School bands, music shops and rental fleets need a plain B-flat tenor trombone for learners from about twelve years up. It is played daily, often carried by its hand grips, packed in a case and handled roughly. Warm breath condenses inside it, and hands leave sweat on it.

The learner must reach every chromatic note with the hand slide. The slide has to move lightly, and must not run out by accident while the instrument is carried. The instrument must tune to a band in a cool or a warm room. The setting must stay put under its own weight, yet move by hand. Collected water must come out with one finger. A mouthpiece is supplied, but players will also fit their own.

| Need | Target or limit |
|---|---|
| Yearly volume | 3,000 |
| Factory cost, without case | at most €300 |
| Pitch | A = 440 Hz; tuning B-flat reachable with the air inside at 20 to 30 °C |
| Tuning range | at least 40 cents |
| Open notes, 2nd to 8th harmonic | within 20 cents of a true series |
| Hand slide | six semitones down, guided and sealed throughout |
| Room for the hand between the slide's tubes | at least 55 mm |
| Longest section in the case | 900 mm |
| Case pocket for the bell | 225 mm across |
| Mass, ready to play | at most 1.8 kg |
| Snatched up by the left-hand grip, or set down hard | 3 g |
| Slide pushed shut | 100 N, no metal-to-metal knock |
| Water release | at most 8 N at the finger; survives 30 N |
| Mouthpiece shank (given) | 10.7 mm at the tip, taper 1:20 on diameter, 25 mm deep |

The designer's answer:

**How long the tube must be**

The pedal B-flat is 58.27 Hz. At 346 m/s, half a wavelength is 346 / (2 × 58.27) = 2.97 m. Cup and bell make the air column act longer than its centre line, so I build 2.75 m of tube.

Six semitones down multiply the acting length by 1.414. The slide adds length twice, so in a true series seventh position lies at 2.97 / 2 × 0.414 = 0.615 m, and at 0.62 m in air at 30 °C. I give the slide 600 mm, which is too short.

Ten degrees of air temperature shift the pitch by about 29 cents. The 40 cents asked for cover that, with some left for the band.

**Where it comes apart, and where it tunes**

In one piece the instrument is 1,158 mm long, too long for the case. It therefore parts between bell and hand slide, into sections of about 726 and 792 mm.

A plain push fit would seal there but could work loose. Instead a 1:20 tapered tenon enters the slide receiver by 30 mm, and a knurled M20 × 1 nut draws it tight. The taper carries bending and seals; the nut only pulls. The player can turn the slide to a comfortable angle, until it meets the bell's rim.

Tuning could go into the hand slide, but the extra sleeves would hang in front of the left hand. I put it in the rear bow, where its mass helps the balance. Drawing it 40 mm adds 80 mm of path: 1200 × log2(1 + 80/2746) = 50 cents.

A counterweight clamps on the tuning brace: 24.4 cm³ of brass, about 0.21 kg. It sits 346 mm behind the left-hand brace. That offsets roughly seven tenths of the moment of the closed outer slide (about 0.26 kg at 400 mm).

**A slide that runs on its last 100 mm**

If the tubes fitted closely along their whole length, any bend in 660 mm would drag. So only a 100 mm stocking at each inner tube's end bears. It is 13.5 mm across in a 13.69 mm bore; behind it the tube is 13.3 mm. The oil and water film in the 0.19 mm play is the seal, and chrome takes a little of that play. At full stroke 48 mm of each stocking is still inside.

The outer tubes are nickel silver with 0.3 mm walls and weigh 0.15 kg together. Walls of 0.5 mm would add about 0.1 kg to the part that the right hand throws back and forth. The price is a tube that dents easily. Whether it stands rough handling is open: a dent test must show it, or the wall must grow. The inner tubes are nickel silver too, hard chromed for wear.

Centres of 85 mm leave 61 mm for the hand at the narrowest place, between the lock ring and the lower barrel's bead.

**Closing and locking it**

Each outer tube ends in a ring that lands on cork inside a barrel. After their chamfers the two rings bear on 66 mm², so 100 N gives 1.5 MPa. The cork can give 1.7 mm before the lock's tooth meets its barrel.

To lock, a knurled ring on the upper barrel makes a quarter turn, and its lip passes in front of a 4 mm tooth on the outer tube. A screw in a slot sets both ends of the turn, and an O-ring's drag holds the ring there. A spring catch would be quicker, but a knock on its button could free the slide.

**The passage from lips to bell**

The mouthpiece has a 24 mm cup and a 6.5 mm throat. Its shank sits in a leadpipe inside the upper inner tube. That pipe narrows to 10.1 mm and opens again to 12 mm over its last 120 mm, ahead of the 12.7 mm slide bore.

The neckpipe keeps one diameter, because a tapered one would need its own tooling. The opening therefore falls to the tuning bow, from 14.3 to 19.05 mm outside, and to the bell. The bell is 203 mm across and leaves 11 mm all round in its pocket.

**Making tapered brass at 3,000 a year**

Wrapping and hammering a bell stem, or filling and bending a tapered bow, takes skilled hours that the cost aim can't carry. Both are pressed in halves from 0.46 mm C260 brass and laser welded. This needs one wall thickness and no undercut, and it leaves seams to buff out. The flare is spun from a disc, and its rim is rolled over a 2.5 mm wire.

Slide tubes, legs, tuning sockets, tuning ferrules and braces are sawn from drawn tube in sizes that telescope. Tenon, barrels, receivers, nut and brace sockets are turned from free-cutting C360. Flanges are pressed from 0.61 mm brass.

All braces use one 10.2 × 0.5 mm nickel silver tube, in two lengths. If the whole 1.8 kg is snatched up at 3 g by the bell brace, 53 N acts on a 67 mm span: 53 × 67 / 4 / 35 mm³ = 25 MPa.

**Letting the water out**

A cast phosphor bronze lever holds a cork on a nipple at the crook. Its double torsion spring has two coils of 3.5 turns in 0.8 mm wire, each 190,000 × 0.41 / (64 × 6 × 3.5) = 58 N mm/rad. Wound 40 degrees at rest and 60 open, they ask 3.1 to 4.7 N near the lever's end, 26 mm from the pivot. Pressed halfway along the tail, it takes about 6 N.

Misuse at 30 N gives 30 × 28 / 8.4 mm³ = 100 MPa at the tail's root, and somewhat more in the neck, which also twists.

**Bought parts**

The counterweight's M3 × 16 screw, the lock's M2 × 3 set screw and the 18 × 1.5 O-ring are bought.

**Order of assembly**

1. Silver braze brace sockets to their flanges and the saddle to its foot, before any soft solder. Weld bell and bow, and roll the rim.
2. Put the nut on the receiver, then soft solder the bell section.
3. Solder the tuning slide with its legs standing in their sockets, which serve as the jig. Then set the legs 0.11 mm outward at the tips, so that they grip.
4. Solder inner and outer slides, then clean, buff and lacquer with the running faces masked.
5. Fit corks, O-ring, lock ring, water key, bumper and counterweight. Grease the tuning slide, oil the hand slide and join the sections.

**Check against the brief**

- Volume: served by pressing, spinning, turning and drawn tube.
- Cost: not costed; parts, tools and labour must be added up against the €300. Pressed halves, shared brace tube and an untapered neckpipe serve it.
- Tuning B-flat at 20 to 30 °C: not shown yet. With the tuning slide home I estimate 6 cents sharp at 20 °C and 35 sharp at 30 °C, which the slide's 50 cents can correct. A neckpipe 20 mm longer would leave it 7 cents flat at 20 °C; the shorter one lifts it by 1200 × log2(2766/2746) = 13 cents, and moves the balance point about 10 mm forward. Six cents is thin for an estimate, and the bell's new outline will shift it, so the neckpipe's length must be set with that outline and confirmed by playing.
- Tuning range: met, 50 cents by length and 46 on the acting 2.97 m, against 40.
- Tuning slide stays put: to be tested. I estimate a pull of 6 to 8 N against 3.3 N of weight.
- Open notes: missed by estimate. With the B-flat in tune, the 2nd harmonic is 66 cents flat and the 5th and 6th are 24 and 32 sharp. This follows from the bell's outline, and first samples must be judged by a player. Before the bell's tools are made, the outline must be recalculated with the rest of the bore until all seven notes come within 20 cents. That settles the neckpipe's final length, and may bring back the tapered one and its tooling. The model doesn't have this yet: it still has the uncorrected bell outline.
- Hand slide: range missed by estimate, 600 mm against 620 in warm air. The stroke must grow to 625 mm, which the model doesn't have yet. That leaves 23 mm of each stocking inside; guidance, sealing and light running are to be tested there. Locked, it can't run out; unlocked, only the hand holds it.
- Hand room: met, 61 mm.
- Longest section: met, 792 mm.
- Bell pocket: met, 203 mm.
- Mass: met at 1.6 kg. That is still heavy for a twelve-year-old, and 0.2 kg of it is counterweight.
- 3 g handling: to be tested. The brace tubes are lightly stressed, but the soldered laps need a pull test.
- 100 N shut: to be tested for lasting set in the cork, and for a give of less than 1.7 mm, so that no metal meets.
- Water release: finger force met on the tail's outer half, at most about 6 N, but it passes 8 N close to the tail's root; the 30 N push is to be tested. Winding the spring 25 degrees at rest, not the 40 drawn, would bring the root to about 7.5 N; the cork's seal must then be checked.
- Mouthpiece shank: met, 25 mm deep.
- Sweat and condensed breath: lacquer shields the outside, but the brass bore is bare; both need a corrosion test.

design.py (build123d, millimetres) builds the pieces and their assembly, and ends with product, the parts list, where each made piece names the folder of its shop programs. Its other words: bodies: what moves as one, the first standing still; joins: how the copies of a body hold; joints: a tree, each at 0 in the pose drawn; after: joints that move first; holds_by: the pair that keeps a setting, or hand, or load; loose: taken away before the rest moves; stops: copies that meet at the end of a range; springs: their two ends; order: each copy with the way it comes from, and how far; show: about six seconds of the product at work; stands: false if it is held, hung or bolted down; comes_out: pulls right out; yearly: how many are made in a year; spec: the ratings, loads, sizes and flows of such a product; turn: leaves its place by turning. Part 1 of 2:

FILE: design.py
from math import acos, asin, atan2, cos, degrees, hypot, pi, radians, sin, sqrt, tan

from build123d import *


INCH = 25.4
GAP = 0.05  # solder gap a side
EDGE = 0.3  # chamfer of turned edges
TAPER = 1 / 20  # of mouthpiece shank and tenon, on diameter
LEAD_IN, LEAD_IN_L = 0.15, 1.5  # on the tips of stockings and tuning legs

# Hand slide; x runs along it from the bell joint
SPAN, STROKE = 85, 600
OUTER_D, OUTER_WALL, OUTER_L = 9 / 16 * INCH, 0.3, 660
INNER_D, INNER_L, BORE = 13.5, 675, 12.7
STOCKING_L, RELIEF_D = 100, 13.3  # only the stocking bears in the outer tube
LEAD_D, LEAD_L, VENTURI_D, LEAD_CONE, LEAD_EXIT = 12.65, 240, 10.1, 120, 12
WAIST_D, LEAD_BAND_L = 11, 12  # the leadpipe bears in the inner tube only at its ends
BARREL_X, BARREL_D, UPPER_BARREL_L, LOWER_BARREL_L = 14, 18, 59, 62
MOUTH_D, MOUTH_BEAD_D, MOUTH_L = 21, 23, 14
BARREL_BORE, SPIGOT_L = 16.6, 12  # tenon and mouthpiece receiver plug the barrels, and carry the inner tubes
CORK_BORE, CORK_T, CORK_TIGHT = 13.4, 3, 0.5
END_D, END_L, END_BORE, END_LIP, END_EDGE = 16, 8, 13.8, 1.5, 0.2  # the outer tubes' end rings land on the corks
CORK_X = BARREL_X + SPIGOT_L
END_X = CORK_X + CORK_T
OUTER_X = END_X + END_LIP
CROOK_X = OUTER_X + OUTER_L + 2 * GAP
CROOK_STUB, FERRULE_D, FERRULE_L = 2, 5 / 8 * INCH, 4
CROOK_WALL, CROOK_LAP = 0.6, 8  # the crook's ends enter the outer tubes
CROOK_END_D = OUTER_D - 2 * (OUTER_WALL + GAP)
GUARD_L, GUARD_W, PLATE_T = 50, 9, 0.61  # the guard lies over the crook's crown
PEG_D, PEG_L, PEG_FOOT_D, PEG_FOOT_T = 5.5, 9, 7.5, 0.5
PEG_HEAD_L, PEG_NECK_D, PEG_NECK_L = 3, 5.1, 2  # the bumper closes behind the head
BUMPER_D, BUMPER_TIP_D, BUMPER_L, BUMPER_HOLE, BUMPER_DEPTH = 10, 8.5, 12.7, 5, 9.5

# Bell nut
RING_D, RING_END_D, RING_END_L, RING_LIP = 24.5, 22.5, 3, 2
NUT_L, NUT_PLAY = 13, 0.4
SKIRT_BORE, SKIRT_L = 18.8, 2.5  # the nut backs over the brace's flange, clear of the tenon's thread
THREAD_D, THREAD_PITCH, RELIEF_BORE = 20, 1, 20.6  # M20 x 1
TENON_THREAD_L, NUT_THREAD_L, NUT_BACK = 5, 6, 5.25
RECEIVER_X, RECEIVER_D, RECEIVER_L = -56, 16.8, 50
RECEIVER_BORE, COLLAR_D, COLLAR_L, TENON_TIP, TENON_IN, TENON_L = 13.5, 18.6, 1.5, 13.9, 30, 32
TENON_X = RECEIVER_X + RECEIVER_L - TENON_IN
NUT_X = RECEIVER_X + RECEIVER_L - COLLAR_L - RING_LIP - SKIRT_L  # its lip bears on the collar

# Slide lock: the ring makes a quarter turn on the upper barrel, between the ends of a slot, against the drag of an O-ring
LOCK_X, LOCK_L, LOCK_TURN = 64, 15, 90
LOCK_BORE, JOURNAL_D, LOCK_GAP_W = 20.6, 20.5, 11
O_RING_BORE, O_RING_CORD, O_RING_X, O_GROOVE_W = 18, 1.5, 66, 2
STOP_X, STOP_D, STOP_PITCH, STOP_L, SLOT_W, SLOT_DEPTH = 70, 2, 0.4, 3, 3 / 32 * INCH, 5
LUG_D, LUG_T, LUG_W, LUG_REACH, LUG_ROOT, LUG_PLAY = 16.5, 2, 4, 9.9, 1.25, 0.3
SLOT_L = JOURNAL_D * sin(radians(LOCK_TURN / 2) + asin(STOP_D / JOURNAL_D))
LUG_X = LOCK_X + LOCK_L - RING_LIP - LUG_PLAY - END_L

# Mouthpiece
SHANK_TIP, SHANK_IN = 10.7, 25  # standard small trombone shank, 1:20
MOUTHPIECE_X, MOUTHPIECE_L, RIM_D, RIM_AT, RIM_L, BOWL_D, BOWL_L, NECK_D, BEAD_D, BEAD_L = -54, 82, 33, 4, 13, 24.5, 16, 11.5, 13.5, 7
CUP_D, CUP_L, THROAT_D, THROAT_L, BACKBORE_EXIT = 24, 18, 6.5, 7, 9.7
CROWN_FLAT, CROWN_R, CROWN_ANGLE, BITE_R, RIM_ROUND = 0.4, 6, 7, 1, 1.5  # the rim is a cushion between two rounded edges
MOUTH_RECEIVER_X, MOUTH_RECEIVER_D = MOUTHPIECE_X + MOUTHPIECE_L - SHANK_IN, 14.5
ENTRY_LIP, ENTRY_BORE = 1, 12.2  # inner tube and leadpipe are soldered in up to the receiver's lip
INNER_X = MOUTH_RECEIVER_X + ENTRY_LIP

# Bell section; u runs along the tuning slide from the neckpipe's bend
BELL_SWING, BELL_TILT, BELL_SPAN, BEND_X, NECK_R = 80, 3, 118, -130, 2000
SMALL_D, LARGE_D = 9 / 16 * INCH, 3 / 4 * INCH  # neckpipe and bell tail, and the two legs
SMALL_SLEEVE_D, LARGE_SLEEVE_D = 5 / 8 * INCH, 13 / 16 * INCH
SOCKET_U, SOCKET_L, TUNING_FERRULE_L = -160, 78, 34
LAP, LEG_PLAY, TUBE_WALL, TUNING = 10, 0.04, 0.4, 40
SMALL_LEG_L, LARGE_LEG_L = 87, 90  # one leg enters before the other
LEG_SET = 0.11  # soldered while in their sockets, the legs are then set so far outward at the tips, for a pull of about 7 N
BOW_STUB = 18
TAIL_U = SOCKET_U + SOCKET_L - LAP
FERRULE_U = SOCKET_U - TUNING_FERRULE_L
BOW_U = FERRULE_U + LAP - BOW_STUB
BELL_D = 203
BELL_T, WIRE_D, RIM_CURL = 0.46, 2.5, 270
STEM_ARCS = [(5970, 3.5), (1300, 3)]  # radius and angle of each tangent arc, from the tail
FLARE_ARCS = [(250, 8.5), (115, 22), (75, 38)]

# Braces
BRACE_D, BRACE_WALL, SLIDE_BRACE_L, BELL_BRACE_L = 10.2, 0.5, 58, 88
SOCKET_D, SOCKET_H, GROOVE_D, GROOVE_W, GROOVE_AT = INCH / 2, 17, 12.1, 0.7, 3
SOCKET_FLOOR = 1
BELL_SEAT = 25  # the stem's diameter at the bell brace
INNER_BRACE_X, HAND_BRACE_X, BELL_BRACE_X, REAR_BRACE_U, TUNING_BRACE_U = 29, 93, -30, -113, -184
FLANGE_W, FLANGE_TIP, HAND_FLANGE_L, BARREL_FLANGE_L, BELL_FLANGE_L, REAR_FLANGE_L = 13.4, 1, 22, 26, 33, 42
WEIGHT_D, WEIGHT_T, WEIGHT_ROUND, BEZEL_D, BEZEL_H, BADGE_D, BADGE_SEAT, BADGE_T = 44, 21, 2, 39, 1.5, 36, 36.5, 1
WEIGHT_GAP, SCREW_D, SCREW_PITCH, SCREW_L, SCREW_HOLE, HEAD_BORE, HEAD_DEPTH = 0.5, 3, 0.5, 16, 3.4, 6, 3.2

# Water key, in the crook's section: x outward, y up, z along the pivot
KEY_ANGLE, KEY_LIFT, PIVOT_DROP = 32, 20, 14
SADDLE_L, SADDLE_W, SADDLE_H, SADDLE_T, EAR_R = 24, 7, 10.5, 2.28, 2
FOOT_L, FOOT_W = 26, 11  # the saddle's foot wraps the crook
LEVER_D, LEVER_R, LEVER_REACH, TAIL_R, TAIL_L = 4.4, 17.5, 8, 5, 28
HUB_D, HUB_PLAY, BOSS_D, BOSS_T, HEEL_D, HEEL_L, CAST_R = 4.6, 0.6, 6.5, 4.6, 2.4, 4.2, 0.6
PIN_D, PIN_PITCH, PIN_HOLE, PIN_PROUD, HEX_AF, HEX_DEPTH = 2, 0.4, 2.1, 0.6, 0.9, 1.2
DRAIN_D, NIPPLE_D, NIPPLE_FOOT_D, NIPPLE_H, NIPPLE_NECK, NIPPLE_LAND = 3.2, 5, 7.5, 3, 2, 0.4
PAD_D, PAD_T, PAD_PROUD, PAD_SQUEEZE, KEY_CUP_D, KEY_CUP_L = 8, 3, 1, 0.4, 10.5, 3
SPRING_WIRE, COIL_R, COIL_PITCH, COIL_TURNS = 0.8, 3, 0.9, 3
SPRING_LEG, LOOP_X, LOOP_W, LOOP_R, PRELOAD = 7, 10, 9.8, 1.7, 40  # the loop opens to let the coils over the hub's ends
PIN_L, PIN_THREAD_L = SADDLE_L + 2 * PIN_PROUD, SADDLE_T + 2 * PIN_PROUD
NIPPLE_X = OUTER_D / 2 + GAP
SADDLE_Y = NIPPLE_X + PLATE_T + GAP
PAD_X = NIPPLE_X + NIPPLE_H - PAD_SQUEEZE
HEIGHT = LEVER_R + LEVER_D / 2  # of the slide's axis; the key lever is lowest
PIVOT_H = PIVOT_DROP - SADDLE_Y - SADDLE_T  # from the pivot up to the saddle's base

UP = (Align.CENTER, Align.CENTER, Align.MIN)
CUT = Mode.SUBTRACT


def rod(d, z0, z1, mode=Mode.ADD, d1=None):
    """Adds or cuts a round along z; with d1 it is a cone."""
    with Locations((0, 0, z0)):
        if d1:
            Cone(d / 2, d1 / 2, z1 - z0, align=UP, mode=mode)
        else:
            Cylinder(d / 2, z1 - z0, align=UP, mode=mode)


def rims(part, d):
    """The circular edges of that diameter, from the lowest."""
    return part.edges().filter_by(GeomType.CIRCLE).filter_by(lambda e: abs(2 * e.radius - d) < 0.005).sort_by(Axis.Z)


def tube(d, wall, length):
    with BuildPart() as part:
        rod(d, 0, length)
        rod(d - 2 * wall, 0, length, CUT)
    return part.part


def tipped(blank, d):
    """The tube with a lead-in on its upper end."""
    top = blank.bounding_box().max.Z
    with BuildPart() as part:
        add(blank)
        with BuildSketch(Plane.XZ):
            Polygon((d / 2, top - LEAD_IN_L), (d / 2, top), (d / 2 - LEAD_IN, top), align=None)
        revolve(axis=Axis.Z, mode=CUT)
    return part.part


def horn(seat, d):
    """How far a foot of diameter d reaches round a tube."""
    return seat / 2 - sqrt(seat**2 - d**2) / 2


def coped(blank, seat):
    """The blank with its foot hollowed for a tube that lies along x, under z = 0."""
    with BuildPart() as part:
        add(blank)
        with Locations((0, 0, -seat / 2)):
            Cylinder(seat / 2, 2 * seat, rotation=(0, 90, 0), mode=CUT)
    return part.part


# ---- Bell

def bell_edges(curl=True):
    """The bell's outside as (along, radius): tail, stem arcs, flare arcs, lip and rolled rim."""
    roll = WIRE_D / 2 + GAP
    with BuildLine():
        edges = [Line((0, LARGE_D / 2), (LAP, LARGE_D / 2))]
        for radius, angle in STEM_ARCS + FLARE_ARCS:
            edges.append(JernArc(edges[-1] @ 1, edges[-1] % 1, radius, angle))
        end, way = edges[-1] @ 1, edges[-1] % 1
        lip = end + way * ((BELL_D / 2 - BELL_T - roll - roll * way.X - end.Y) / way.Y)
        if curl:
            edges += [Line(end, lip), JernArc(lip, way, roll, RIM_CURL)]
        else:
            edges.append(Line(end, lip + way * (roll + BELL_T / 2) * radians(RIM_CURL)))
    return [e.edge() for e in edges]


STEM_EDGES, FLARE_EDGES = bell_edges()[:len(STEM_ARCS) + 1], bell_edges()[len(STEM_ARCS) + 1:]
FLARE_AT, WIRE_AT = (FLARE_EDGES[0] @ 0).X, FLARE_EDGES[-1].arc_center


def bell_wall(edges):
    with BuildSketch() as wall:
        with BuildLine():
            add(edges)
            offset(amount=BELL_T, side=Side.RIGHT)
        make_face()
    return wall.sketch


def make_bell_stem_half():
    with BuildPart() as part:
        revolve(bell_wall(STEM_EDGES), Axis.X, 180)
        split(bisect_by=Plane.YZ.offset(FLARE_AT - GAP), keep=Keep.BOTTOM)
    return part.part


def make_bell_flare(curl=True):
    with BuildPart() as part:
        with BuildSketch(Plane.ZX), Locations((-FLARE_AT, 0)):
            add(bell_wall(bell_edges(curl)[len(STEM_EDGES):]))
        revolve(axis=Axis.Z)
    return part.part


def make_rim_wire():
    with BuildPart() as part:
        Torus(WIRE_AT.Y, WIRE_D / 2)
    return part.part


# ---- Neckpipe and bell joint

NECK_TANGENT = NECK_R * tan(radians(BELL_TILT / 2))
NECK_FRONT, NECK_REAR = RECEIVER_X + LAP - BEND_X, -TAIL_U


def make_neckpipe():
    with BuildPart() as part:
        with BuildLine():
            front = Line((NECK_FRONT, 0), (NECK_TANGENT, 0))
            bend = JernArc(front @ 1, front % 1, NECK_R, BELL_TILT)
            PolarLine(bend @ 1, NECK_REAR - NECK_TANGENT, direction=bend % 1)
        with BuildSketch(Plane.YZ.offset(NECK_FRONT)):
            Circle(SMALL_D / 2)
            Circle(SMALL_D / 2 - TUBE_WALL, mode=CUT)
        sweep()
    return part.part


def make_slide_receiver():
    mouth = TENON_TIP + TENON_IN * TAPER
    with BuildPart() as part:
        rod(RECEIVER_D, 0, RECEIVER_L)
        rod(COLLAR_D, RECEIVER_L - COLLAR_L, RECEIVER_L)
        rod(RECEIVER_BORE, 0, RECEIVER_L, CUT)
        rod(SMALL_D + 2 * GAP, 0, LAP + EDGE, CUT)
        rod(mouth - TENON_L * TAPER, RECEIVER_L - TENON_L, RECEIVER_L, CUT, mouth)
        chamfer([rims(part, RECEIVER_D)[0], rims(part, COLLAR_D)[-1]], EDGE)
    return part.part


def knurled_ring(length, lip_bore):
    with BuildPart() as part:
        rod(RING_END_D, 0, length)
        rod(RING_D, RING_END_L, length - RING_END_L)
        chamfer(rims(part, RING_D), 0.5)
        chamfer(rims(part, RING_END_D)[::3], 0.4)
        rod(lip_bore, 0, length, CUT)
    return part.part


def make_bell_nut():
    """A skirt from z = 0, then the lip, then a thread behind a relief."""
    with BuildPart() as part:
        add(knurled_ring(NUT_L, RECEIVER_D + NUT_PLAY))
        rod(SKIRT_BORE, 0, SKIRT_L, CUT)
        rod(THREAD_D, SKIRT_L + RING_LIP, NUT_L, CUT)
        rod(RELIEF_BORE, SKIRT_L + RING_LIP, NUT_L - NUT_THREAD_L, CUT)
    return part.part


def make_tenon():
    shoulder, length = BARREL_X - TENON_X - 2 * GAP, CORK_X - TENON_X
    with BuildPart() as part:
        rod(TENON_TIP, 0, TENON_L, d1=TENON_TIP + TENON_L * TAPER)
        rod(BARREL_D, TENON_L, shoulder)
        rod(THREAD_D, TENON_L, TENON_L + TENON_THREAD_L)
        rod(BARREL_BORE - 2 * GAP, shoulder, length)
        rod(BORE, 0, length, CUT)
        rod(RELIEF_D + 2 * GAP, INNER_X - TENON_X - 2 * GAP, length, CUT)
        chamfer(rims(part, THREAD_D), 0.7)
        chamfer(rims(part, BARREL_D)[-1], EDGE)
    return part.part


# ---- Tuning slide

def bow_body(inset):
    """The solid that the bow's wall lies on, inset from its outside."""
    radius, steps = BELL_SPAN / 2, 12
    with BuildPart() as part:
        for k in range(steps + 1):
            a = pi * k / steps
            with BuildSketch(Plane((-radius * sin(a), -radius * cos(a)), (0, 0, -1), (-cos(a), sin(a)))):
                Circle((SMALL_D + (LARGE_D - SMALL_D) * k / steps) / 2 - inset)
        loft()
        extrude(part.faces().filter_by(Plane.YZ), BOW_STUB)
    return part.part


def make_front_bow_half():
    with BuildPart() as part:
        add(bow_body(0))
        add(bow_body(BELL_T), mode=CUT)
        split(bisect_by=Plane.XY)
    return part.part


def make_back_bow_half():
    return mirror(make_front_bow_half(), Plane.XZ)


def tuning_sleeve(d, bore, length):
    """Reamed for its leg, and counterbored for the soldered lap."""
    with BuildPart() as part:
        add(tube(d, (d - bore) / 2, length))
        rod(bore + 4 * GAP, length - LAP - EDGE, length, CUT)
    return part.part


def make_small_socket():
    return tuning_sleeve(SMALL_SLEEVE_D, SMALL_D, SOCKET_L)


def make_large_socket():
    return tuning_sleeve(LARGE_SLEEVE_D, LARGE_D, SOCKET_L)


def make_small_ferrule():
    return tuning_sleeve(SMALL_SLEEVE_D, SMALL_D, TUNING_FERRULE_L)


def make_large_ferrule():
    return tuning_sleeve(LARGE_SLEEVE_D, LARGE_D, TUNING_FERRULE_L)


def tuning_leg(d, length):
    return tipped(tube(d - LEG_PLAY, TUBE_WALL - LEG_PLAY / 2, length), d - LEG_PLAY)


def make_small_leg():
    return tuning_leg(SMALL_D, SMALL_LEG_L)


def make_large_leg():
    return tuning_leg(LARGE_D, LARGE_LEG_L)


def weight_blank():
    """Half of the counterweight, with a raised bezel round its sunk face; z = 0 is the brace's axis."""
    top = WEIGHT_T / 2
    with BuildPart() as part:
        rod(WEIGHT_D, WEIGHT_GAP / 2, top - BEZEL_H)
        fillet(rims(part, WEIGHT_D)[-1], WEIGHT_ROUND)
        rod(BEZEL_D, top - BEZEL_H, top)
        chamfer(rims(part, BEZEL_D)[-1], EDGE)
        rod(BADGE_SEAT, top - BADGE_T, top, CUT)
    return part.part


def make_front_weight():
    with BuildPart() as part:
        add(weight_blank())
        Cylinder(BRACE_D / 2, WEIGHT_D + 2, rotation=(0, 90, 0), mode=CUT)
        rod(SCREW_D, 0, WEIGHT_T, CUT)
    return part.part


def make_back_weight():
    # it has no badge, so that a key reaches the screw
    with BuildPart() as part:
        add(make_front_weight())
        rod(SCREW_HOLE, 0, WEIGHT_T, CUT)
        rod(HEAD_BORE, WEIGHT_T / 2 - HEAD_DEPTH, WEIGHT_T, CUT)
    return part.part


def make_weight_screw():
    with BuildPart() as part:  # ISO 7380 M3 x 16
        rod(5.7, 0, 1.65)
        rod(SCREW_D, -SCREW_L, 0)
    return part.part


def make_badge():
    with BuildPart() as part:
        rod(BADGE_D, 0, BADGE_T)
    return part.part


# ---- Braces

def make_slide_brace():
    return tube(BRACE_D, BRACE_WALL, SLIDE_BRACE_L)


def make_bell_brace():
    return tube(BRACE_D, BRACE_WALL, BELL_BRACE_L)


def make_tuning_brace():
    with BuildPart() as part:
        add(make_bell_brace())
        with Locations((0, 0, BELL_BRACE_L / 2)):
            Cylinder(SCREW_HOLE / 2, 2 * BRACE_D, rotation=(90, 0, 0), mode=CUT)
    return part.part


def socket_blank(seat):
    with BuildPart() as part:
        rod(SOCKET_D, -horn(seat, SOCKET_D), SOCKET_H)
        chamfer(rims(part, SOCKET_D)[-1], 0.6)
        rod(SOCKET_D, SOCKET_H - GROOVE_AT, SOCKET_H - GROOVE_AT + GROOVE_W, CUT)
        rod(GROOVE_D, SOCKET_H - GROOVE_AT, SOCKET_H - GROOVE_AT + GROOVE_W)
        rod(BRACE_D + 2 * GAP, SOCKET_FLOOR, SOCKET_H, CUT)
    return part.part


def flange(seat, length):
    """A rounded diamond that lies on a tube along x."""
    side = FLANGE_W / 2 / sqrt(1 - (FLANGE_W / length) ** 2)
    with BuildPart() as part:
        with BuildSketch(Plane.YZ):
            Circle(seat / 2 + GAP + PLATE_T)
            Circle(seat / 2 + GAP, mode=CUT)
        extrude(amount=length, both=True)
        with BuildSketch() as outline:
            Polygon((length / 2, 0), (0, side), (-length / 2, 0), (0, -side), align=None)
            fillet(outline.vertices().sort_by(Axis.Y)[::3], FLANGE_W / 2)
            fillet(outline.vertices().sort_by(Axis.X)[::5], FLANGE_TIP)
        extrude(amount=seat, mode=Mode.INTERSECT)
    return part.part


# Where the bell brace, square to the slide, meets the stem
STEM_FOOT_U = (BELL_BRACE_X - BEND_X) / cos(radians(BELL_TILT)) + (BELL_SPAN - BELL_SEAT / 2) * tan(radians(BELL_TILT))
STEM_SLOPE = degrees(asin((STEM_FOOT_U - TAIL_U - LAP) / STEM_ARCS[0][0]))
STEM_FOOT_D = LARGE_D + 2 * STEM_ARCS[0][0] * (1 - cos(radians(STEM_SLOPE)))
FLANGES = {  # the diameter that each lies on, and its length
    "Hand flange": (OUTER_D, HAND_FLANGE_L),
    "Barrel flange": (BARREL_D, BARREL_FLANGE_L),
    "Receiver flange": (RECEIVER_D, BELL_FLANGE_L),
    "Stem flange": (STEM_FOOT_D + GAP, BELL_FLANGE_L),
    "Small rear flange": (SMALL_SLEEVE_D, REAR_FLANGE_L),
    "Large rear flange": (LARGE_SLEEVE_D, REAR_FLANGE_L),
}


def make_flange(name):
    return flange(*FLANGES[name])


ON_FLANGE = {name: seat + 2 * (GAP + PLATE_T) for name, (seat, _) in FLANGES.items()}
SOCKETS = {  # the diameter that each is coped to
    "Small brace socket": ON_FLANGE["Hand flange"],
    "Medium brace socket": ON_FLANGE["Barrel flange"],
    "Large brace socket": ON_FLANGE["Large rear flange"],
    "Stem brace socket": ON_FLANGE["Stem flange"],
    "Receiver brace socket": ON_FLANGE["Receiver flange"],
    "Rear brace socket": ON_FLANGE["Small rear flange"],
    "Ferrule brace socket": LARGE_SLEEVE_D,
}


def socket_seat(name):
    return round(SOCKETS[name] + 4 * GAP, 1)


def make_brace_socket(name):
    return coped(socket_blank(socket_seat(name)), socket_seat(name))


# ---- Inner slide

def make_inner_tube():
    with BuildPart() as part:
        rod(RELIEF_D, 0, INNER_L)
        rod(INNER_D, INNER_L - STOCKING_L, INNER_L)
        rod(BORE, 0, INNER_L, CUT)
    return tipped(part.part, INNER_D)


LEAD_MOUTH = SHANK_TIP + (SHANK_IN - ENTRY_LIP) * TAPER
VENTURI_AT = (LEAD_MOUTH - VENTURI_D) / TAPER

WAIST = [(LEAD_D / 2, SHANK_IN), (WAIST_D / 2, VENTURI_AT), (WAIST_D / 2, LEAD_L - LEAD_CONE), (LEAD_D / 2, LEAD_L - LEAD_BAND_L)]

def make_leadpipe():
    """The shank's taper runs on to the venturi, from which the bore opens to a thin edge."""
    with BuildPart() as part:
        with BuildSketch(Plane.XZ):
            Polygon((0, 0), (LEAD_D / 2, 0), *WAIST, (LEAD_D / 2, LEAD_L), (0, LEAD_L), align=None)
        revolve(axis=Axis.Z)
        rod(VENTURI_D, 0, LEAD_L, CUT)
        rod(LEAD_MOUTH, 0, VENTURI_AT, CUT, VENTURI_D)
        rod(VENTURI_D, LEAD_L - LEAD_CONE, LEAD_L, CUT, LEAD_EXIT)
    return part.part


def make_mouthpiece_receiver():
    length = CORK_X - MOUTH_RECEIVER_X
    with BuildPart() as part:
        rod(MOUTH_RECEIVER_D, 0, length)
        rod(BARREL_BORE - 2 * GAP, length - SPIGOT_L, length)
        chamfer(rims(part, MOUTH_RECEIVER_D)[0], EDGE)
        rod(ENTRY_BORE, 0, length, CUT)
        rod(RELIEF_D + 2 * GAP, ENTRY_LIP - 2 * GAP, length, CUT)
    return part.part


def upper_barrel_blank():
    with BuildPart() as part:
        rod(BARREL_D, 0, UPPER_BARREL_L)
        rod(JOURNAL_D, LOCK_X - BARREL_X, UPPER_BARREL_L)
        chamfer([rims(part, BARREL_D)[0], *rims(part, JOURNAL_D)], EDGE)
        with Locations((0, 0, O_RING_X - BARREL_X)):
            Cylinder(JOURNAL_D / 2, O_GROOVE_W, mode=CUT)
            Cylinder(O_RING_BORE / 2, O_GROOVE_W)
        rod(BARREL_BORE, 0, UPPER_BARREL_L, CUT)
    return part.part


def make_upper_barrel():
    with BuildPart() as part:
        add(upper_barrel_blank())
        with BuildSketch(Plane.YZ.offset(JOURNAL_D / 2)), Locations((0, STOP_X - BARREL_X)):
            SlotOverall(SLOT_L, SLOT_W)
        extrude(amount=-SLOT_DEPTH, mode=CUT)
    return part.part


def make_lower_barrel():
    mouth = LOWER_BARREL_L - MOUTH_L
    with BuildPart() as part:
        rod(BARREL_D, 0, mouth)
        rod(MOUTH_D, mouth, LOWER_BARREL_L)
        rod(MOUTH_BEAD_D, mouth + RING_END_L, LOWER_BARREL_L - RING_END_L)
        chamfer(rims(part, BARREL_D)[0], EDGE)
        chamfer(rims(part, MOUTH_D)[::3], 0.6)
        fillet(rims(part, MOUTH_BEAD_D), 0.8)
        rod(BARREL_BORE, 0, LOWER_BARREL_L, CUT)
        chamfer(rims(part, BARREL_BORE)[-1], EDGE)
    return part.part


def make_stop_cork():
    return tube(BARREL_BORE + CORK_TIGHT, (BARREL_BORE + CORK_TIGHT - CORK_BORE) / 2, CORK_T)


def lock_blank():
    """z = 0 is the front of its lip."""
    with BuildPart() as part:
        add(knurled_ring(LOCK_L, LUG_D + 2 * LUG_PLAY))
        rod(LOCK_BORE, RING_LIP, LOCK_L, CUT)
        chamfer(rims(part, LOCK_BORE)[-1], EDGE)
    return part.part


def make_lock_ring():
    with BuildPart() as part:
        add(lock_blank())
        Box(RING_D, LOCK_GAP_W, RING_LIP + EDGE, align=(Align.MIN, Align.CENTER, Align.MIN), mode=CUT)
        with Locations(Pos(Z=LOCK_X + LOCK_L - STOP_X) * Rot(Y=90)):
            rod(STOP_D, 0, RING_D, CUT)
    return part.part


def make_lock_screw():
    with BuildPart() as part:  # ISO 4026 M2 x 3
        rod(STOP_D, -STOP_L, 0)
        chamfer(rims(part, STOP_D)[0], 0.25)
    return part.part


def make_o_ring():
    with BuildPart() as part:
        Torus((O_RING_BORE + O_RING_CORD) / 2, O_RING_CORD / 2)
    return part.part


# ---- Outer slide

def make_outer_tube():
    return tube(OUTER_D, OUTER_WALL, OUTER_L)


def make_end_ring():
    with BuildPart() as part:
        add(tube(END_D, (END_D - END_BORE) / 2, END_L))
        rod(OUTER_D + 2 * GAP, END_LIP, END_L, CUT)
        chamfer([rims(part, END_D)[0], rims(part, END_BORE)[0]], END_EDGE)
    return part.part


def lug_blank():
    with BuildPart() as part:
        rod(END_D, 0, END_L)
        rod(2 * LUG_REACH, END_L - LUG_T, END_L)
        chamfer(rims(part, END_D)[0], END_EDGE)
        rod(OUTER_D + 2 * GAP, 0, END_L, CUT)
    return part.part


def lug_outline():
    with BuildSketch() as outline:
        Rectangle(RING_D / 2, LUG_W, align=(Align.MIN, Align.CENTER))
        Circle(LUG_D / 2)
        fillet(outline.vertices().group_by(Axis.X)[-2], LUG_ROOT)
    return outline.sketch


def make_lock_lug():
    """A short sleeve, its collar cut back to one tooth."""
    with BuildPart() as part:
        add(lug_blank())
        extrude(lug_outline(), END_L, mode=Mode.INTERSECT)
    return part.part


def make_crook_ferrule():
    with BuildPart() as part:
        add(tube(FERRULE_D, (FERRULE_D - OUTER_D) / 2 - GAP, FERRULE_L))
        chamfer(rims(part, FERRULE_D), 0.4)
    return part.part


def make_crook():
    """Its origin is the centre of the bend."""
    end = -CROOK_STUB - CROOK_LAP
    with BuildPart() as part:
        with BuildLine():
            Line((end, SPAN / 2), (0, SPAN / 2))
            JernArc((0, SPAN / 2), (1, 0), SPAN / 2, -180)
            Line((0, -SPAN / 2), (end, -SPAN / 2))
        with BuildSketch(Plane.YZ.offset(end)), Locations((SPAN / 2, 0)):
            Circle(OUTER_D / 2)
            Circle(OUTER_D / 2 - CROOK_WALL, mode=CUT)
        sweep()
        with BuildSketch(Plane.YZ.offset(end)), GridLocations(SPAN, 0, 2, 1):
            Circle(OUTER_D)
            Circle(CROOK_END_D / 2, mode=CUT)
        extrude(amount=CROOK_LAP, mode=CUT)
        with Locations(Rot(Z=-KEY_ANGLE) * Pos(Y=SPAN / 2) * Rot(X=-90)):
            Cylinder(DRAIN_D / 2, OUTER_D, align=UP, mode=CUT)
    return part.part


def guard_seat(outset):
    """The crook, with its crown toward +z, grown by outset."""
    return Torus(SPAN / 2, OUTER_D / 2 + GAP + outset, rotation=(90, 0, 0), mode=Mode.PRIVATE)


def make_crook_guard():
    with BuildPart() as part:
        add(guard_seat(PLATE_T))
        add(guard_seat(0), mode=CUT)
        with BuildSketch(Plane.XY.offset(SPAN / 2 - 3)):
            Ellipse(GUARD_L / 2, GUARD_W / 2)
        extrude(amount=OUTER_D, mode=Mode.INTERSECT)
    return part.solids().sort_by(Axis.Z)[-1]


PEG_SEAT, NIPPLE_SEAT = OUTER_D + 2 * (2 * GAP + PLATE_T), OUTER_D + 2 * GAP


def peg_blank():
    with BuildPart() as part:
        rod(PEG_FOOT_D, -horn(PEG_SEAT, PEG_FOOT_D), PEG_FOOT_T)
        rod(PEG_D, 0, PEG_FOOT_T + PEG_L)
        chamfer(rims(part, PEG_D)[-1], 0.6)
        neck = PEG_FOOT_T + PEG_L - PEG_HEAD_L
        rod(PEG_D, neck - PEG_NECK_L, neck, CUT)
        rod(PEG_NECK_D, neck - PEG_NECK_L, neck)
    return part.part


def make_bumper_peg():
    return coped(peg_blank(), PEG_SEAT)


def make_bumper():
    with BuildPart() as part:
        rod(BUMPER_D, 0, BUMPER_L, d1=BUMPER_TIP_D)
        fillet(rims(part, BUMPER_TIP_D), 2.5)
        rod(BUMPER_HOLE, 0, BUMPER_DEPTH, CUT)
    return part.part


# ---- Water key

def nipple_blank():
    with BuildPart() as part:
        rod(NIPPLE_FOOT_D, -horn(NIPPLE_SEAT, NIPPLE_FOOT_D), 0.2)
        rod(NIPPLE_FOOT_D, 0.2, NIPPLE_H - NIPPLE_NECK, d1=NIPPLE_D)
        rod(NIPPLE_D, NIPPLE_H - NIPPLE_NECK, NIPPLE_H)
        chamfer(rims(part, NIPPLE_D)[-1], (NIPPLE_D - DRAIN_D) / 2 - NIPPLE_LAND)
        rod(DRAIN_D, -NIPPLE_H, NIPPLE_H, CUT)
    return part.part


def make_nipple():
    return coped(nipple_blank(), NIPPLE_SEAT)


def foot_seat(outset):
    """The crook, passing through the origin along x, grown by outset."""
    return Pos(Y=-SPAN / 2) * Torus(SPAN / 2, NIPPLE_X + outset, rotation=(0, 0, -90), mode=Mode.PRIVATE)


def make_saddle_foot():
    with BuildPart() as part:
        add(foot_seat(PLATE_T))
        add(foot_seat(0), mode=CUT)
        with BuildSketch():
            Ellipse(FOOT_L / 2, FOOT_W / 2)
        extrude(amount=OUTER_D, mode=Mode.INTERSECT)
    return part.part


def make_saddle():
    """Its base lies on z = 0, its ears stand at both ends of x."""
    with BuildPart() as part:
        with BuildSketch(Plane.XZ) as side:
            Rectangle(SADDLE_L, SADDLE_H, align=(Align.CENTER, Align.MIN))
            with Locations((0, SADDLE_T)):
                Rectangle(SADDLE_L - 2 * SADDLE_T, SADDLE_H, align=(Align.CENTER, Align.MIN), mode=CUT)
            fillet(side.vertices().group_by(Axis.Y)[1], SADDLE_T)
            fillet(side.vertices().group_by(Axis.Y)[0], 2 * SADDLE_T)
        extrude(amount=SADDLE_W / 2, both=True)
        fillet(part.edges().filter_by(Axis.X).group_by(Axis.Z)[-1], EAR_R)
        with Locations(Pos(Z=PIVOT_DROP - SADDLE_Y) * Rot(Y=90)):
            Cylinder(PIN_D / 2, 2 * SADDLE_L, mode=CUT)
            Cylinder(PIN_HOLE / 2, SADDLE_L, align=UP, mode=CUT)
    return part.part


def pin_blank():
    with BuildPart() as part:
        rod(PIN_D, 0, PIN_L)
        rod(HEX_AF, PIN_L - HEX_DEPTH - 1, PIN_L, CUT)
        chamfer(rims(part, PIN_D)[0], EDGE)
    return part.part


def make_pivot_screw():
    # headless, with a hex socket
    with BuildPart() as part:
        add(pin_blank())
        with BuildSketch(Plane.XY.offset(PIN_L)):
            RegularPolygon(HEX_AF / 2 + 0.005, 6, major_radius=False)
        extrude(amount=-HEX_DEPTH, mode=CUT)
    return part.part


HEEL_ANGLE = degrees(acos((PIVOT_H - HEEL_D / 2) / HEEL_L)) + KEY_LIFT  # the heel meets the saddle at full lift
HUB_L = SADDLE_L - 2 * SADDLE_T - HUB_PLAY
CUP_X, CUP_BACK = PAD_X + PAD_PROUD, LEVER_R + LEVER_D / 2 + 0.1
PAD_SEAT = Pos(X=CUP_X) * Rot(Y=90)


def lever_path():
    """Round the crook from behind the cup, then inward, then back along the slide."""
    with BuildLine() as path:
        arm = CenterArc((0, 0), LEVER_R, 0, -90)
        neck = Line(arm @ 1, (-LEVER_REACH, -LEVER_R))
        way = Vector(-sin(radians(KEY_ANGLE)), 0, -cos(radians(KEY_ANGLE)))
        corner = neck @ 1 + neck % 1 * TAIL_R * tan(radians(90 - KEY_ANGLE) / 2)
        knee = TangentArc(neck @ 1, corner + way * (corner - neck @ 1).length, tangent=neck % 1)
        Line(knee @ 1, knee @ 1 + way * TAIL_L)
    return path.wire()


def lever_casting():
    path = lever_path()
    with BuildPart() as part:
        with BuildSketch(Plane.XZ), Locations((LEVER_R, 0)):
            Circle(LEVER_D / 2)
        sweep(path=path)
        with Locations(Plane(path @ 1, z_dir=path % 1)):
            Sphere(LEVER_D / 2, arc_size1=0, align=UP)
        with Locations(PAD_SEAT):
            rod(KEY_CUP_D, 0, KEY_CUP_L)
            rod(KEY_CUP_D, KEY_CUP_L, CUP_BACK - CUP_X, d1=LEVER_D + 1)
            rod(PAD_D, 0, PAD_T - PAD_PROUD, CUT)
        fillet(rims(part, PAD_D).sort_by(Axis.X)[-1], CAST_R)
        fillet(part.edges().filter_by(GeomType.BSPLINE).filter_by_position(Axis.X, CUP_X, CUP_BACK), CAST_R)
        with BuildSketch(), Locations((0, -PIVOT_DROP)):
            Circle(BOSS_D / 2)
            SlotCenterPoint((0, 0), (HEEL_L, 0), HEEL_D, rotation=90 + HEEL_ANGLE)
        extrude(amount=BOSS_T / 2, both=True)
        with Locations((0, -PIVOT_DROP)):
            Cylinder(HUB_D / 2, HUB_L)
        fillet(rims(part, HUB_D)[1:-1], CAST_R)
    return part.part


def make_key_lever():
    with BuildPart() as part:
        add(lever_casting())
        with Locations((0, -PIVOT_DROP)):
            Cylinder(PIN_HOLE / 2, SADDLE_L, mode=CUT)
    return part.part


def make_key_cork():
    with BuildPart() as part:
        rod(PAD_D, 0, PAD_T)
    return part.part


def tangent_angle(x, y, reach):
    """Where a line through (x, y) touches a circle of that reach round the pivot, less and more than the point's own angle."""
    middle, half = degrees(atan2(y, x)), degrees(acos(reach / hypot(x, y)))
    return middle - half, middle + half


# The spring's legs bear on the edge of the saddle's base, its loop on top of the lever
LOOP_Y = PIVOT_DROP - LEVER_R + (LEVER_D + SPRING_WIRE) / 2
LEG_ANGLE = tangent_angle(-SADDLE_W / 2, PIVOT_H, COIL_R + SPRING_WIRE / 2)[0]
LOOP_ANGLE = tangent_angle(-LOOP_X, LOOP_Y, COIL_R)[1]
COIL_ANGLE = 360 * COIL_TURNS + LEG_ANGLE - LOOP_ANGLE
LOOP_LEG = sqrt(LOOP_X**2 + LOOP_Y**2 - COIL_R**2) - LOOP_R
COIL_L = COIL_PITCH * COIL_ANGLE / 360


def spring_path():
    """Leg, coil and half of the loop, mirrored about the lever."""
    at = lambda angle, z: Vector(COIL_R * cos(radians(angle)), COIL_R * sin(radians(angle)), z)
    way = lambda angle: Vector(sin(radians(angle)), -cos(radians(angle)))
    start, end = at(LEG_ANGLE, -LOOP_W / 2 - COIL_L), at(LOOP_ANGLE, -LOOP_W / 2)
    coil = Pos(Z=start.Z) * Rot(Z=LEG_ANGLE) * Helix(COIL_PITCH, COIL_L, COIL_R, lefthand=True)
    with BuildLine() as path:
        Line(start - way(LEG_ANGLE) * SPRING_LEG, start)
        add(coil)
        arm = Line(end, end + way(LOOP_ANGLE) * LOOP_LEG)
        turn = TangentArc(arm @ 1, arm @ 1 + (arm % 1 + Vector(0, 0, 1)) * LOOP_R, tangent=arm % 1)
        Line(turn @ 1, turn @ 1 + Vector(0, 0, LOOP_W / 2 - LOOP_R))
    return path.wire()


def make_key_spring():
    path = spring_path()
    with BuildPart() as part:
        with BuildSketch(Plane(path @ 0, z_dir=path % 0)):
            Circle(SPRING_WIRE / 2)
        sweep(path=path, is_frenet=True)
        mirror(about=Plane.XY)
    return part.part


# ---- Mouthpiece

def make_mouthpiece():
    """z = 0 is the rim's crown."""
    crown = CUP_D / 2 + BITE_R + (CROWN_R - BITE_R) * sin(radians(CROWN_ANGLE))
    neck, shank = RIM_L + BOWL_L, MOUTHPIECE_L - SHANK_IN - 2
    shank_r = (SHANK_TIP + (MOUTHPIECE_L - shank) * TAPER) / 2
    with BuildPart() as part:
        with BuildSketch(Plane.XZ):
            with BuildLine():
                flat = Line((crown, 0), (crown + CROWN_FLAT, 0))
                outward = JernArc(flat @ 1, (1, 0), CROWN_R, CROWN_ANGLE)
                lip = JernArc(outward @ 1, outward % 1, RIM_ROUND, 70 - CROWN_ANGLE)
                TangentArc((RIM_D / 2, RIM_AT), lip @ 1, tangent=(0, -1))
                TangentArc((RIM_D / 2, RIM_AT), (BOWL_D / 2, RIM_L), tangent=(0, 1))
                RadiusArc((BOWL_D / 2, RIM_L), (NECK_D / 2, neck), -1.6 * BOWL_L)
                for end, side in (((NECK_D / 2, neck), -1), ((shank_r, neck + BEAD_L), 1)):
                    TangentArc((BEAD_D / 2, neck + BEAD_L / 2), end, tangent=(0, side))
                Polyline((shank_r, neck + BEAD_L), (shank_r, shank), (SHANK_TIP / 2, MOUTHPIECE_L), (BACKBORE_EXIT / 2, MOUTHPIECE_L),
                         (THROAT_D / 2, CUP_L + THROAT_L), (THROAT_D / 2, CUP_L))
                inward = JernArc((crown, 0), (-1, 0), CROWN_R, -CROWN_ANGLE)
                bite = JernArc(inward @ 1, inward % 1, BITE_R, CROWN_ANGLE - 85)
                cup = TangentArc(bite @ 1, (THROAT_D / 2 + 1, CUP_L - 3), tangent=bite % 1)
                RadiusArc(cup @ 1, (THROAT_D / 2, CUP_L), 6)
            make_face()
        revolve(axis=Axis.Z)
    return part.part


# ---- Places

SLIDE = Pos(Z=HEIGHT)
BELL_PLANE = SLIDE * Pos(X=BEND_X) * Rot(X=180 - BELL_SWING)  # x along the slide, y toward the bell
BELL = BELL_PLANE * Rot(Z=BELL_TILT)
CROOK = SLIDE * Pos(CROOK_X + CROOK_STUB, -SPAN / 2)
KEY = CROOK * Rot(Z=-KEY_ANGLE) * Pos(Y=SPAN / 2) * Rot(Z=90) * Rot(X=90)
PIVOT = KEY * Pos(Y=-PIVOT_DROP)
WEIGHT = BELL * Pos(TUNING_BRACE_U, BELL_SPAN / 2) * Rot(Z=90)
SPLAY = degrees(LEG_SET / LARGE_LEG_L)


def along(frame, x, y=0):
    """Lays a piece's z along the frame's x."""
    return frame * Pos(x, y) * Rot(Y=90)


def across(frame, x, y, side=1):
    """Lays a piece's z along the frame's y, or against it."""
    return frame * Pos(x, y) * Rot(X=-90 * side)


def foot(place, seat, flanged=True):
    """The place of a brace socket on the tube whose axis is at place."""
    return place * Pos(Z=seat / 2 + GAP + flanged * (PLATE_T + GAP))


def midway(a, b, length):
    """The place of a brace tube between two facing places."""
    return a * Pos(Z=((b.position - a.position).length - length) / 2)


def point(place, x=0, y=0, z=0):
    return list((place * Pos(x, y, z)).position)


def way(place, *xyz):
    return list((place * Pos(*xyz)).position - place.position)


if __name__ == "__main__":
    hand_seats = [across(SLIDE, HAND_BRACE_X, 0, -1), across(SLIDE, HAND_BRACE_X, -SPAN)]
    inner_seats = [across(SLIDE, INNER_BRACE_X, 0, -1), across(SLIDE, INNER_BRACE_X, -SPAN)]
    rear_seats = [across(BELL, REAR_BRACE_U, 0), across(BELL, REAR_BRACE_U, BELL_SPAN, -1)]
    receiver_seat = across(BELL_PLANE, BELL_BRACE_X - BEND_X, 0)
    stem_foot = BELL * Pos(STEM_FOOT_U, BELL_SPAN - STEM_FOOT_D / 2)
    stem_seat = across(stem_foot * Rot(Z=-STEM_SLOPE), 0, STEM_FOOT_D / 2, -1)
    lean = SOCKET_D / 2 * tan(radians(BELL_TILT - STEM_SLOPE))
    stem_socket = across(stem_foot * Rot(Z=-BELL_TILT), 0, -PLATE_T - 2.5 * GAP - lean, -1)
    receiver_socket = foot(receiver_seat, RECEIVER_D)
    rear_sockets = [foot(seat, d) for seat, d in zip(rear_seats, (SMALL_SLEEVE_D, LARGE_SLEEVE_D))]
    small_socket, medium_socket = make_brace_socket("Small brace socket"), make_brace_socket("Medium brace socket")
    stem, hand_flange, barrel_flange = make_bell_stem_half(), make_flange("Hand flange"), make_flange("Barrel flange")
    inner, outer, cork, ferrule = make_inner_tube(), make_outer_tube(), make_stop_cork(), make_crook_ferrule()
    bell_brace, slide_brace, end_ring = make_bell_brace(), make_slide_brace(), make_end_ring()
    bow = BELL * Pos(BOW_U, BELL_SPAN / 2)
    peg = along(CROOK, SPAN / 2 + PEG_SEAT / 2) * Rot(Z=90)
    assembly = Compound(children=[
        along(BELL, TAIL_U + FLARE_AT + GAP, BELL_SPAN) * make_bell_flare(),  # Bell flare
        along(BELL, TAIL_U + WIRE_AT.X + GAP, BELL_SPAN) * make_rim_wire(),  # Rim wire
        *[BELL * Pos(TAIL_U, BELL_SPAN) * Rot(X=turn) * stem for turn in (0, 180)],  # Bell stem half
        along(BELL, SOCKET_U) * make_small_socket(),  # Small tuning socket

        along(BELL, SOCKET_U, BELL_SPAN) * make_large_socket(),  # Large tuning socket

        BELL_PLANE * make_neckpipe(),  # Neckpipe
        along(SLIDE, RECEIVER_X) * make_slide_receiver(),  # Slide receiver
        along(SLIDE, NUT_X) * make_bell_nut(),  # Bell nut
        receiver_seat * make_flange("Receiver flange"),  # Receiver flange
        stem_seat * make_flange("Stem flange"),  # Stem flange
        rear_seats[0] * make_flange("Small rear flange"),  # Small rear flange
        rear_seats[1] * make_flange("Large rear flange"),  # Large rear flange
        receiver_socket * make_brace_socket("Receiver brace socket"),  # Receiver brace socket
        stem_socket * make_brace_socket("Stem brace socket"),  # Stem brace socket
        rear_sockets[0] * make_brace_socket("Rear brace socket"),  # Rear brace socket
        rear_sockets[1] * make_brace_socket("Large brace socket"),  # Large brace socket
        midway(receiver_socket, stem_socket, BELL_BRACE_L) * bell_brace,  # Bell brace-1
        midway(*rear_sockets, BELL_BRACE_L) * bell_brace,  # Bell brace-2
        bow * make_front_bow_half(),  # Front bow half
        bow * Rot(X=180) * make_back_bow_half(),  # Back bow half
        along(BELL, SOCKET_U) * Rot(X=180) * make_small_ferrule(),  # Small tuning ferrule
        along(BELL, SOCKET_U, BELL_SPAN) * Rot(X=180) * make_large_ferrule(),  # Large tuning ferrule
        along(BELL, FERRULE_U + LAP) * Rot(X=SPLAY) * make_small_leg(),  # Small tuning leg
        along(BELL, FERRULE_U + LAP, BELL_SPAN) * Rot(X=-SPLAY) * make_large_leg(),  # Large tuning leg
        foot(across(BELL, TUNING_BRACE_U, 0), SMALL_SLEEVE_D, False) * small_socket,  # Small brace socket-1
        foot(across(BELL, TUNING_BRACE_U, BELL_SPAN, -1), LARGE_SLEEVE_D, False) * make_brace_socket("Ferrule brace socket"),  # Ferrule brace socket
        along(WEIGHT, -BELL_BRACE_L / 2) * Rot(Z=90) * make_tuning_brace(),  # Tuning brace
        WEIGHT * make_front_weight(),  # Front weight
        WEIGHT * Rot(X=180) * make_back_weight(),  # Back weight
        WEIGHT * Rot(X=180) * Pos(Z=WEIGHT_T / 2 - HEAD_DEPTH) * make_weight_screw(),  # Weight screw
        WEIGHT * Pos(Z=WEIGHT_T / 2 - BADGE_T) * make_badge(),  # Badge
        along(SLIDE, TENON_X) * make_tenon(),  # Tenon
        along(SLIDE, BARREL_X) * make_lower_barrel(),  # Lower barrel
        along(SLIDE, BARREL_X, -SPAN) * Rot(Z=LOCK_TURN / 2) * make_upper_barrel(),  # Upper barrel
        along(SLIDE, MOUTH_RECEIVER_X, -SPAN) * make_mouthpiece_receiver(),  # Mouthpiece receiver
        along(SLIDE, INNER_X, -SPAN) * make_leadpipe(),  # Leadpipe
        *[along(SLIDE, INNER_X, y) * inner for y in (0, -SPAN)],  # Inner tube
        *[along(SLIDE, CORK_X, y) * cork for y in (0, -SPAN)],  # Stop cork
        *[seat * barrel_flange for seat in inner_seats],  # Barrel flange
        *[foot(seat, BARREL_D) * medium_socket for seat in inner_seats],  # Medium brace socket
        midway(*inner_seats, SLIDE_BRACE_L) * slide_brace,  # Slide brace-1
        along(SLIDE, LOCK_X + LOCK_L, -SPAN) * Rot(X=180) * make_lock_ring(),  # Lock ring
        along(SLIDE, STOP_X, -SPAN) * Rot(Y=90) * Pos(Z=RING_D / 2) * make_lock_screw(),  # Lock screw
        along(SLIDE, O_RING_X, -SPAN) * make_o_ring(),  # O-ring
        *[along(SLIDE, OUTER_X, y) * outer for y in (0, -SPAN)],  # Outer tube
        *[along(SLIDE, END_X, y) * end_ring for y in (0, -SPAN)],  # End ring
        along(SLIDE, LUG_X, -SPAN) * Rot(Z=LOCK_TURN) * make_lock_lug(),  # Lock lug
        *[seat * hand_flange for seat in hand_seats],  # Hand flange
        *[foot(seat, OUTER_D) * small_socket for seat in hand_seats],  # Small brace socket
        midway(*hand_seats, SLIDE_BRACE_L) * slide_brace,  # Slide brace-2
        *[along(SLIDE, CROOK_X - FERRULE_L / 2, y) * ferrule for y in (0, -SPAN)],  # Crook ferrule
        CROOK * make_crook(),  # Crook
        along(CROOK, 0) * Rot(Z=90) * make_crook_guard(),  # Crook guard
        peg * make_bumper_peg(),  # Bumper peg
        peg * Pos(Z=PEG_FOOT_T) * make_bumper(),  # Bumper
        along(KEY, NIPPLE_X) * make_nipple(),  # Nipple
        across(KEY, 0, 0, -1) * Rot(Z=-90) * make_saddle_foot(),  # Saddle foot
        across(KEY, 0, -SADDLE_Y, -1) * Rot(Z=90) * make_saddle(),  # Saddle
        PIVOT * Pos(Z=-PIN_L / 2) * make_pivot_screw(),  # Pivot screw
        PIVOT * make_key_spring(),  # Key spring
        KEY * make_key_lever(),  # Key lever
        along(KEY, PAD_X) * make_key_cork(),  # Key cork
        along(SLIDE, MOUTHPIECE_X, -SPAN) * make_mouthpiece(),  # Mouthpiece
    ])


def made(material, finish, *names, **more):
    return {name: {"folder": name.lower().replace(" ", "_"), "material": material, "finish": finish, **more} for name in names}


def soldered(*chain):
    """Each copy is soldered to the next."""
    return [[a, b, "solder"] for a, b in zip(chain, chain[1:])]


def welded(*chain):
    return [[a, b, "weld"] for a, b in zip(chain, chain[1:])]


def put(source, travel, *copies):
    """One step a copy, all from the same side."""
    return [{"put": [copy], "from": source, "travel": travel} for copy in copies]


def group(name, first, *steps):
    return {"group": name, "steps": [{"put": [first]}, *(step for some in steps for step in some)]}


def thread(male, d, pitch, z0, z1):
    return [{"male": male, "d": d, "pitch": pitch, "from": [0, 0, z0], "to": [0, 0, z1]}]


FRONT, REAR, NEAR, FAR, DOWN = [1, 0, 0], [-1, 0, 0], [0, -1, 0], [0, 1, 0], [0, 0, -1]
BELL_FRONT, BELL_REAR, BELL_UP, BELL_DOWN, BELL_NEAR, BELL_FAR = (way(BELL, *v) for v in ((1, 0, 0), (-1, 0, 0), (0, 1, 0), (0, -1, 0), (0, 0, 1), (0, 0, -1)))
BRACE_UP = way(BELL_PLANE, 0, 1, 0)
POSTS = {  # each socket, the flange that it is silver brazed on, and the way that it stands
    "receiver post": ("Receiver brace socket-1", "Receiver flange-1", BRACE_UP), "stem post": ("Stem brace socket-1", "Stem flange-1", BELL_DOWN),
    "small rear post": ("Rear brace socket-1", "Small rear flange-1", BELL_UP), "large rear post": ("Large brace socket-1", "Large rear flange-1", BELL_DOWN),
    "lower barrel post": ("Medium brace socket-1", "Barrel flange-1", NEAR), "upper barrel post": ("Medium brace socket-2", "Barrel flange-2", FAR),
    "lower hand post": ("Small brace socket-2", "Hand flange-1", NEAR), "upper hand post": ("Small brace socket-3", "Hand flange-2", FAR),
}
NUT_TURN = 360 * NUT_BACK / THREAD_PITCH
TENON_TURN = [-25, 225]  # either way the slide comes up to the bell's rim

# The closed air path gives a series on B-flat with the tuning slide a little way out; each position lowers it by about a semitone, and the player sets it by ear
AIR_PATH = 2 * (CROOK_X + CROOK_STUB) - MOUTHPIECE_X - BEND_X + pi * (SPAN + BELL_SPAN) / 2 - 2 * BOW_U + TAIL_U + WIRE_AT.X
POSITION = {k: round(AIR_PATH / 2 * (2 ** ((k - 1) / 12) - 1)) for k in range(1, 8)}

product = {
    "name": "Tenor trombone",
    "yearly": 3000,
    "stands": False,
    "pieces": {
        **made("brass C260", "brass", "Bell stem half", "Rim wire", "Neckpipe", "Front bow half", "Back bow half", "Small tuning leg", "Large tuning leg",
               "Leadpipe", "Crook", "Crook guard", "Saddle foot", "Saddle", *FLANGES),
        **made("brass C260", "brass", "Bell flare", set=True),
        **made("brass C360", "brass", "Slide receiver", "Lower barrel", "Mouthpiece receiver", "Crook ferrule", "Bumper peg", "Nipple",
               "Upper barrel", "Lock ring", *SOCKETS),
        **made("brass C360", "brass", "Tenon", threads=thread(True, THREAD_D, THREAD_PITCH, TENON_L, TENON_L + TENON_THREAD_L)),
        **made("brass C360", "brass", "Bell nut", threads=thread(False, THREAD_D, THREAD_PITCH, NUT_L - NUT_THREAD_L, NUT_L)),
        **made("nickel silver", "nickel silver", "Small tuning socket", "Large tuning socket", "Small tuning ferrule", "Large tuning ferrule",
               "Bell brace", "Tuning brace", "Slide brace", "Outer tube", "End ring", "Lock lug"),
        **made("nickel silver", "nickel silver", "Pivot screw", threads=thread(True, PIN_D, PIN_PITCH, 0, PIN_THREAD_L)),
        **made("nickel silver", "chrome", "Inner tube"),
        **made("brass C360", "nickel", "Front weight", "Back weight"),
        **made("brass C360", "silver", "Mouthpiece"),
        **made("phosphor bronze", "nickel", "Key lever"),
        **made("stainless spring steel 301", "stainless steel", "Key spring", flexible=True),
        **made("cork", "cork", "Stop cork", "Key cork"),
        **made("rubber EPDM", "black rubber", "Bumper"),
        **made("ABS", "#1c1d28 plastic", "Badge"),
        "Weight screw": {"bought": f"ISO7380 M{SCREW_D}x{SCREW_L}", "finish": "stainless steel"},
        "Lock screw": {"bought": f"ISO4026 M{STOP_D}x{STOP_L}", "finish": "stainless steel"},
        "O-ring": {"bought": f"ORING {O_RING_BORE}x{O_RING_CORD}", "material": "rubber NBR", "finish": "black rubber"},
    },
    "bodies": {
        "frame": ["Slide receiver-1"],
        "bell nut": ["Bell nut-1"],
        "inner slide": ["Tenon-1", "Lower barrel-1", "Upper barrel-1", "Mouthpiece receiver-1", "Leadpipe-1", "Inner tube-1", "Inner tube-2", "Stop cork-1", "Stop cork-2",
                        "Barrel flange-1", "Barrel flange-2", "Medium brace socket-1", "Medium brace socket-2", "Slide brace-1", "O-ring-1"],
        "outer slide": ["Outer tube-1", "Outer tube-2", "End ring-1", "End ring-2", "Lock lug-1", "Hand flange-1", "Hand flange-2", "Small brace socket-2", "Small brace socket-3", "Slide brace-2",
                        "Crook ferrule-1", "Crook ferrule-2", "Crook-1", "Crook guard-1", "Bumper peg-1", "Bumper-1", "Nipple-1", "Saddle foot-1", "Saddle-1", "Pivot screw-1", "Key spring-1"],
        "tuning slide": ["Front bow half-1", "Back bow half-1", "Small tuning ferrule-1", "Large tuning ferrule-1", "Small tuning leg-1", "Large tuning leg-1",
                         "Small brace socket-1", "Ferrule brace socket-1", "Tuning brace-1", "Front weight-1", "Back weight-1", "Weight screw-1", "Badge-1"],
        "lock ring": ["Lock ring-1", "Lock screw-1"],
        "water key": ["Key lever-1", "Key cork-1"],
        "mouthpiece": ["Mouthpiece-1"],
    },
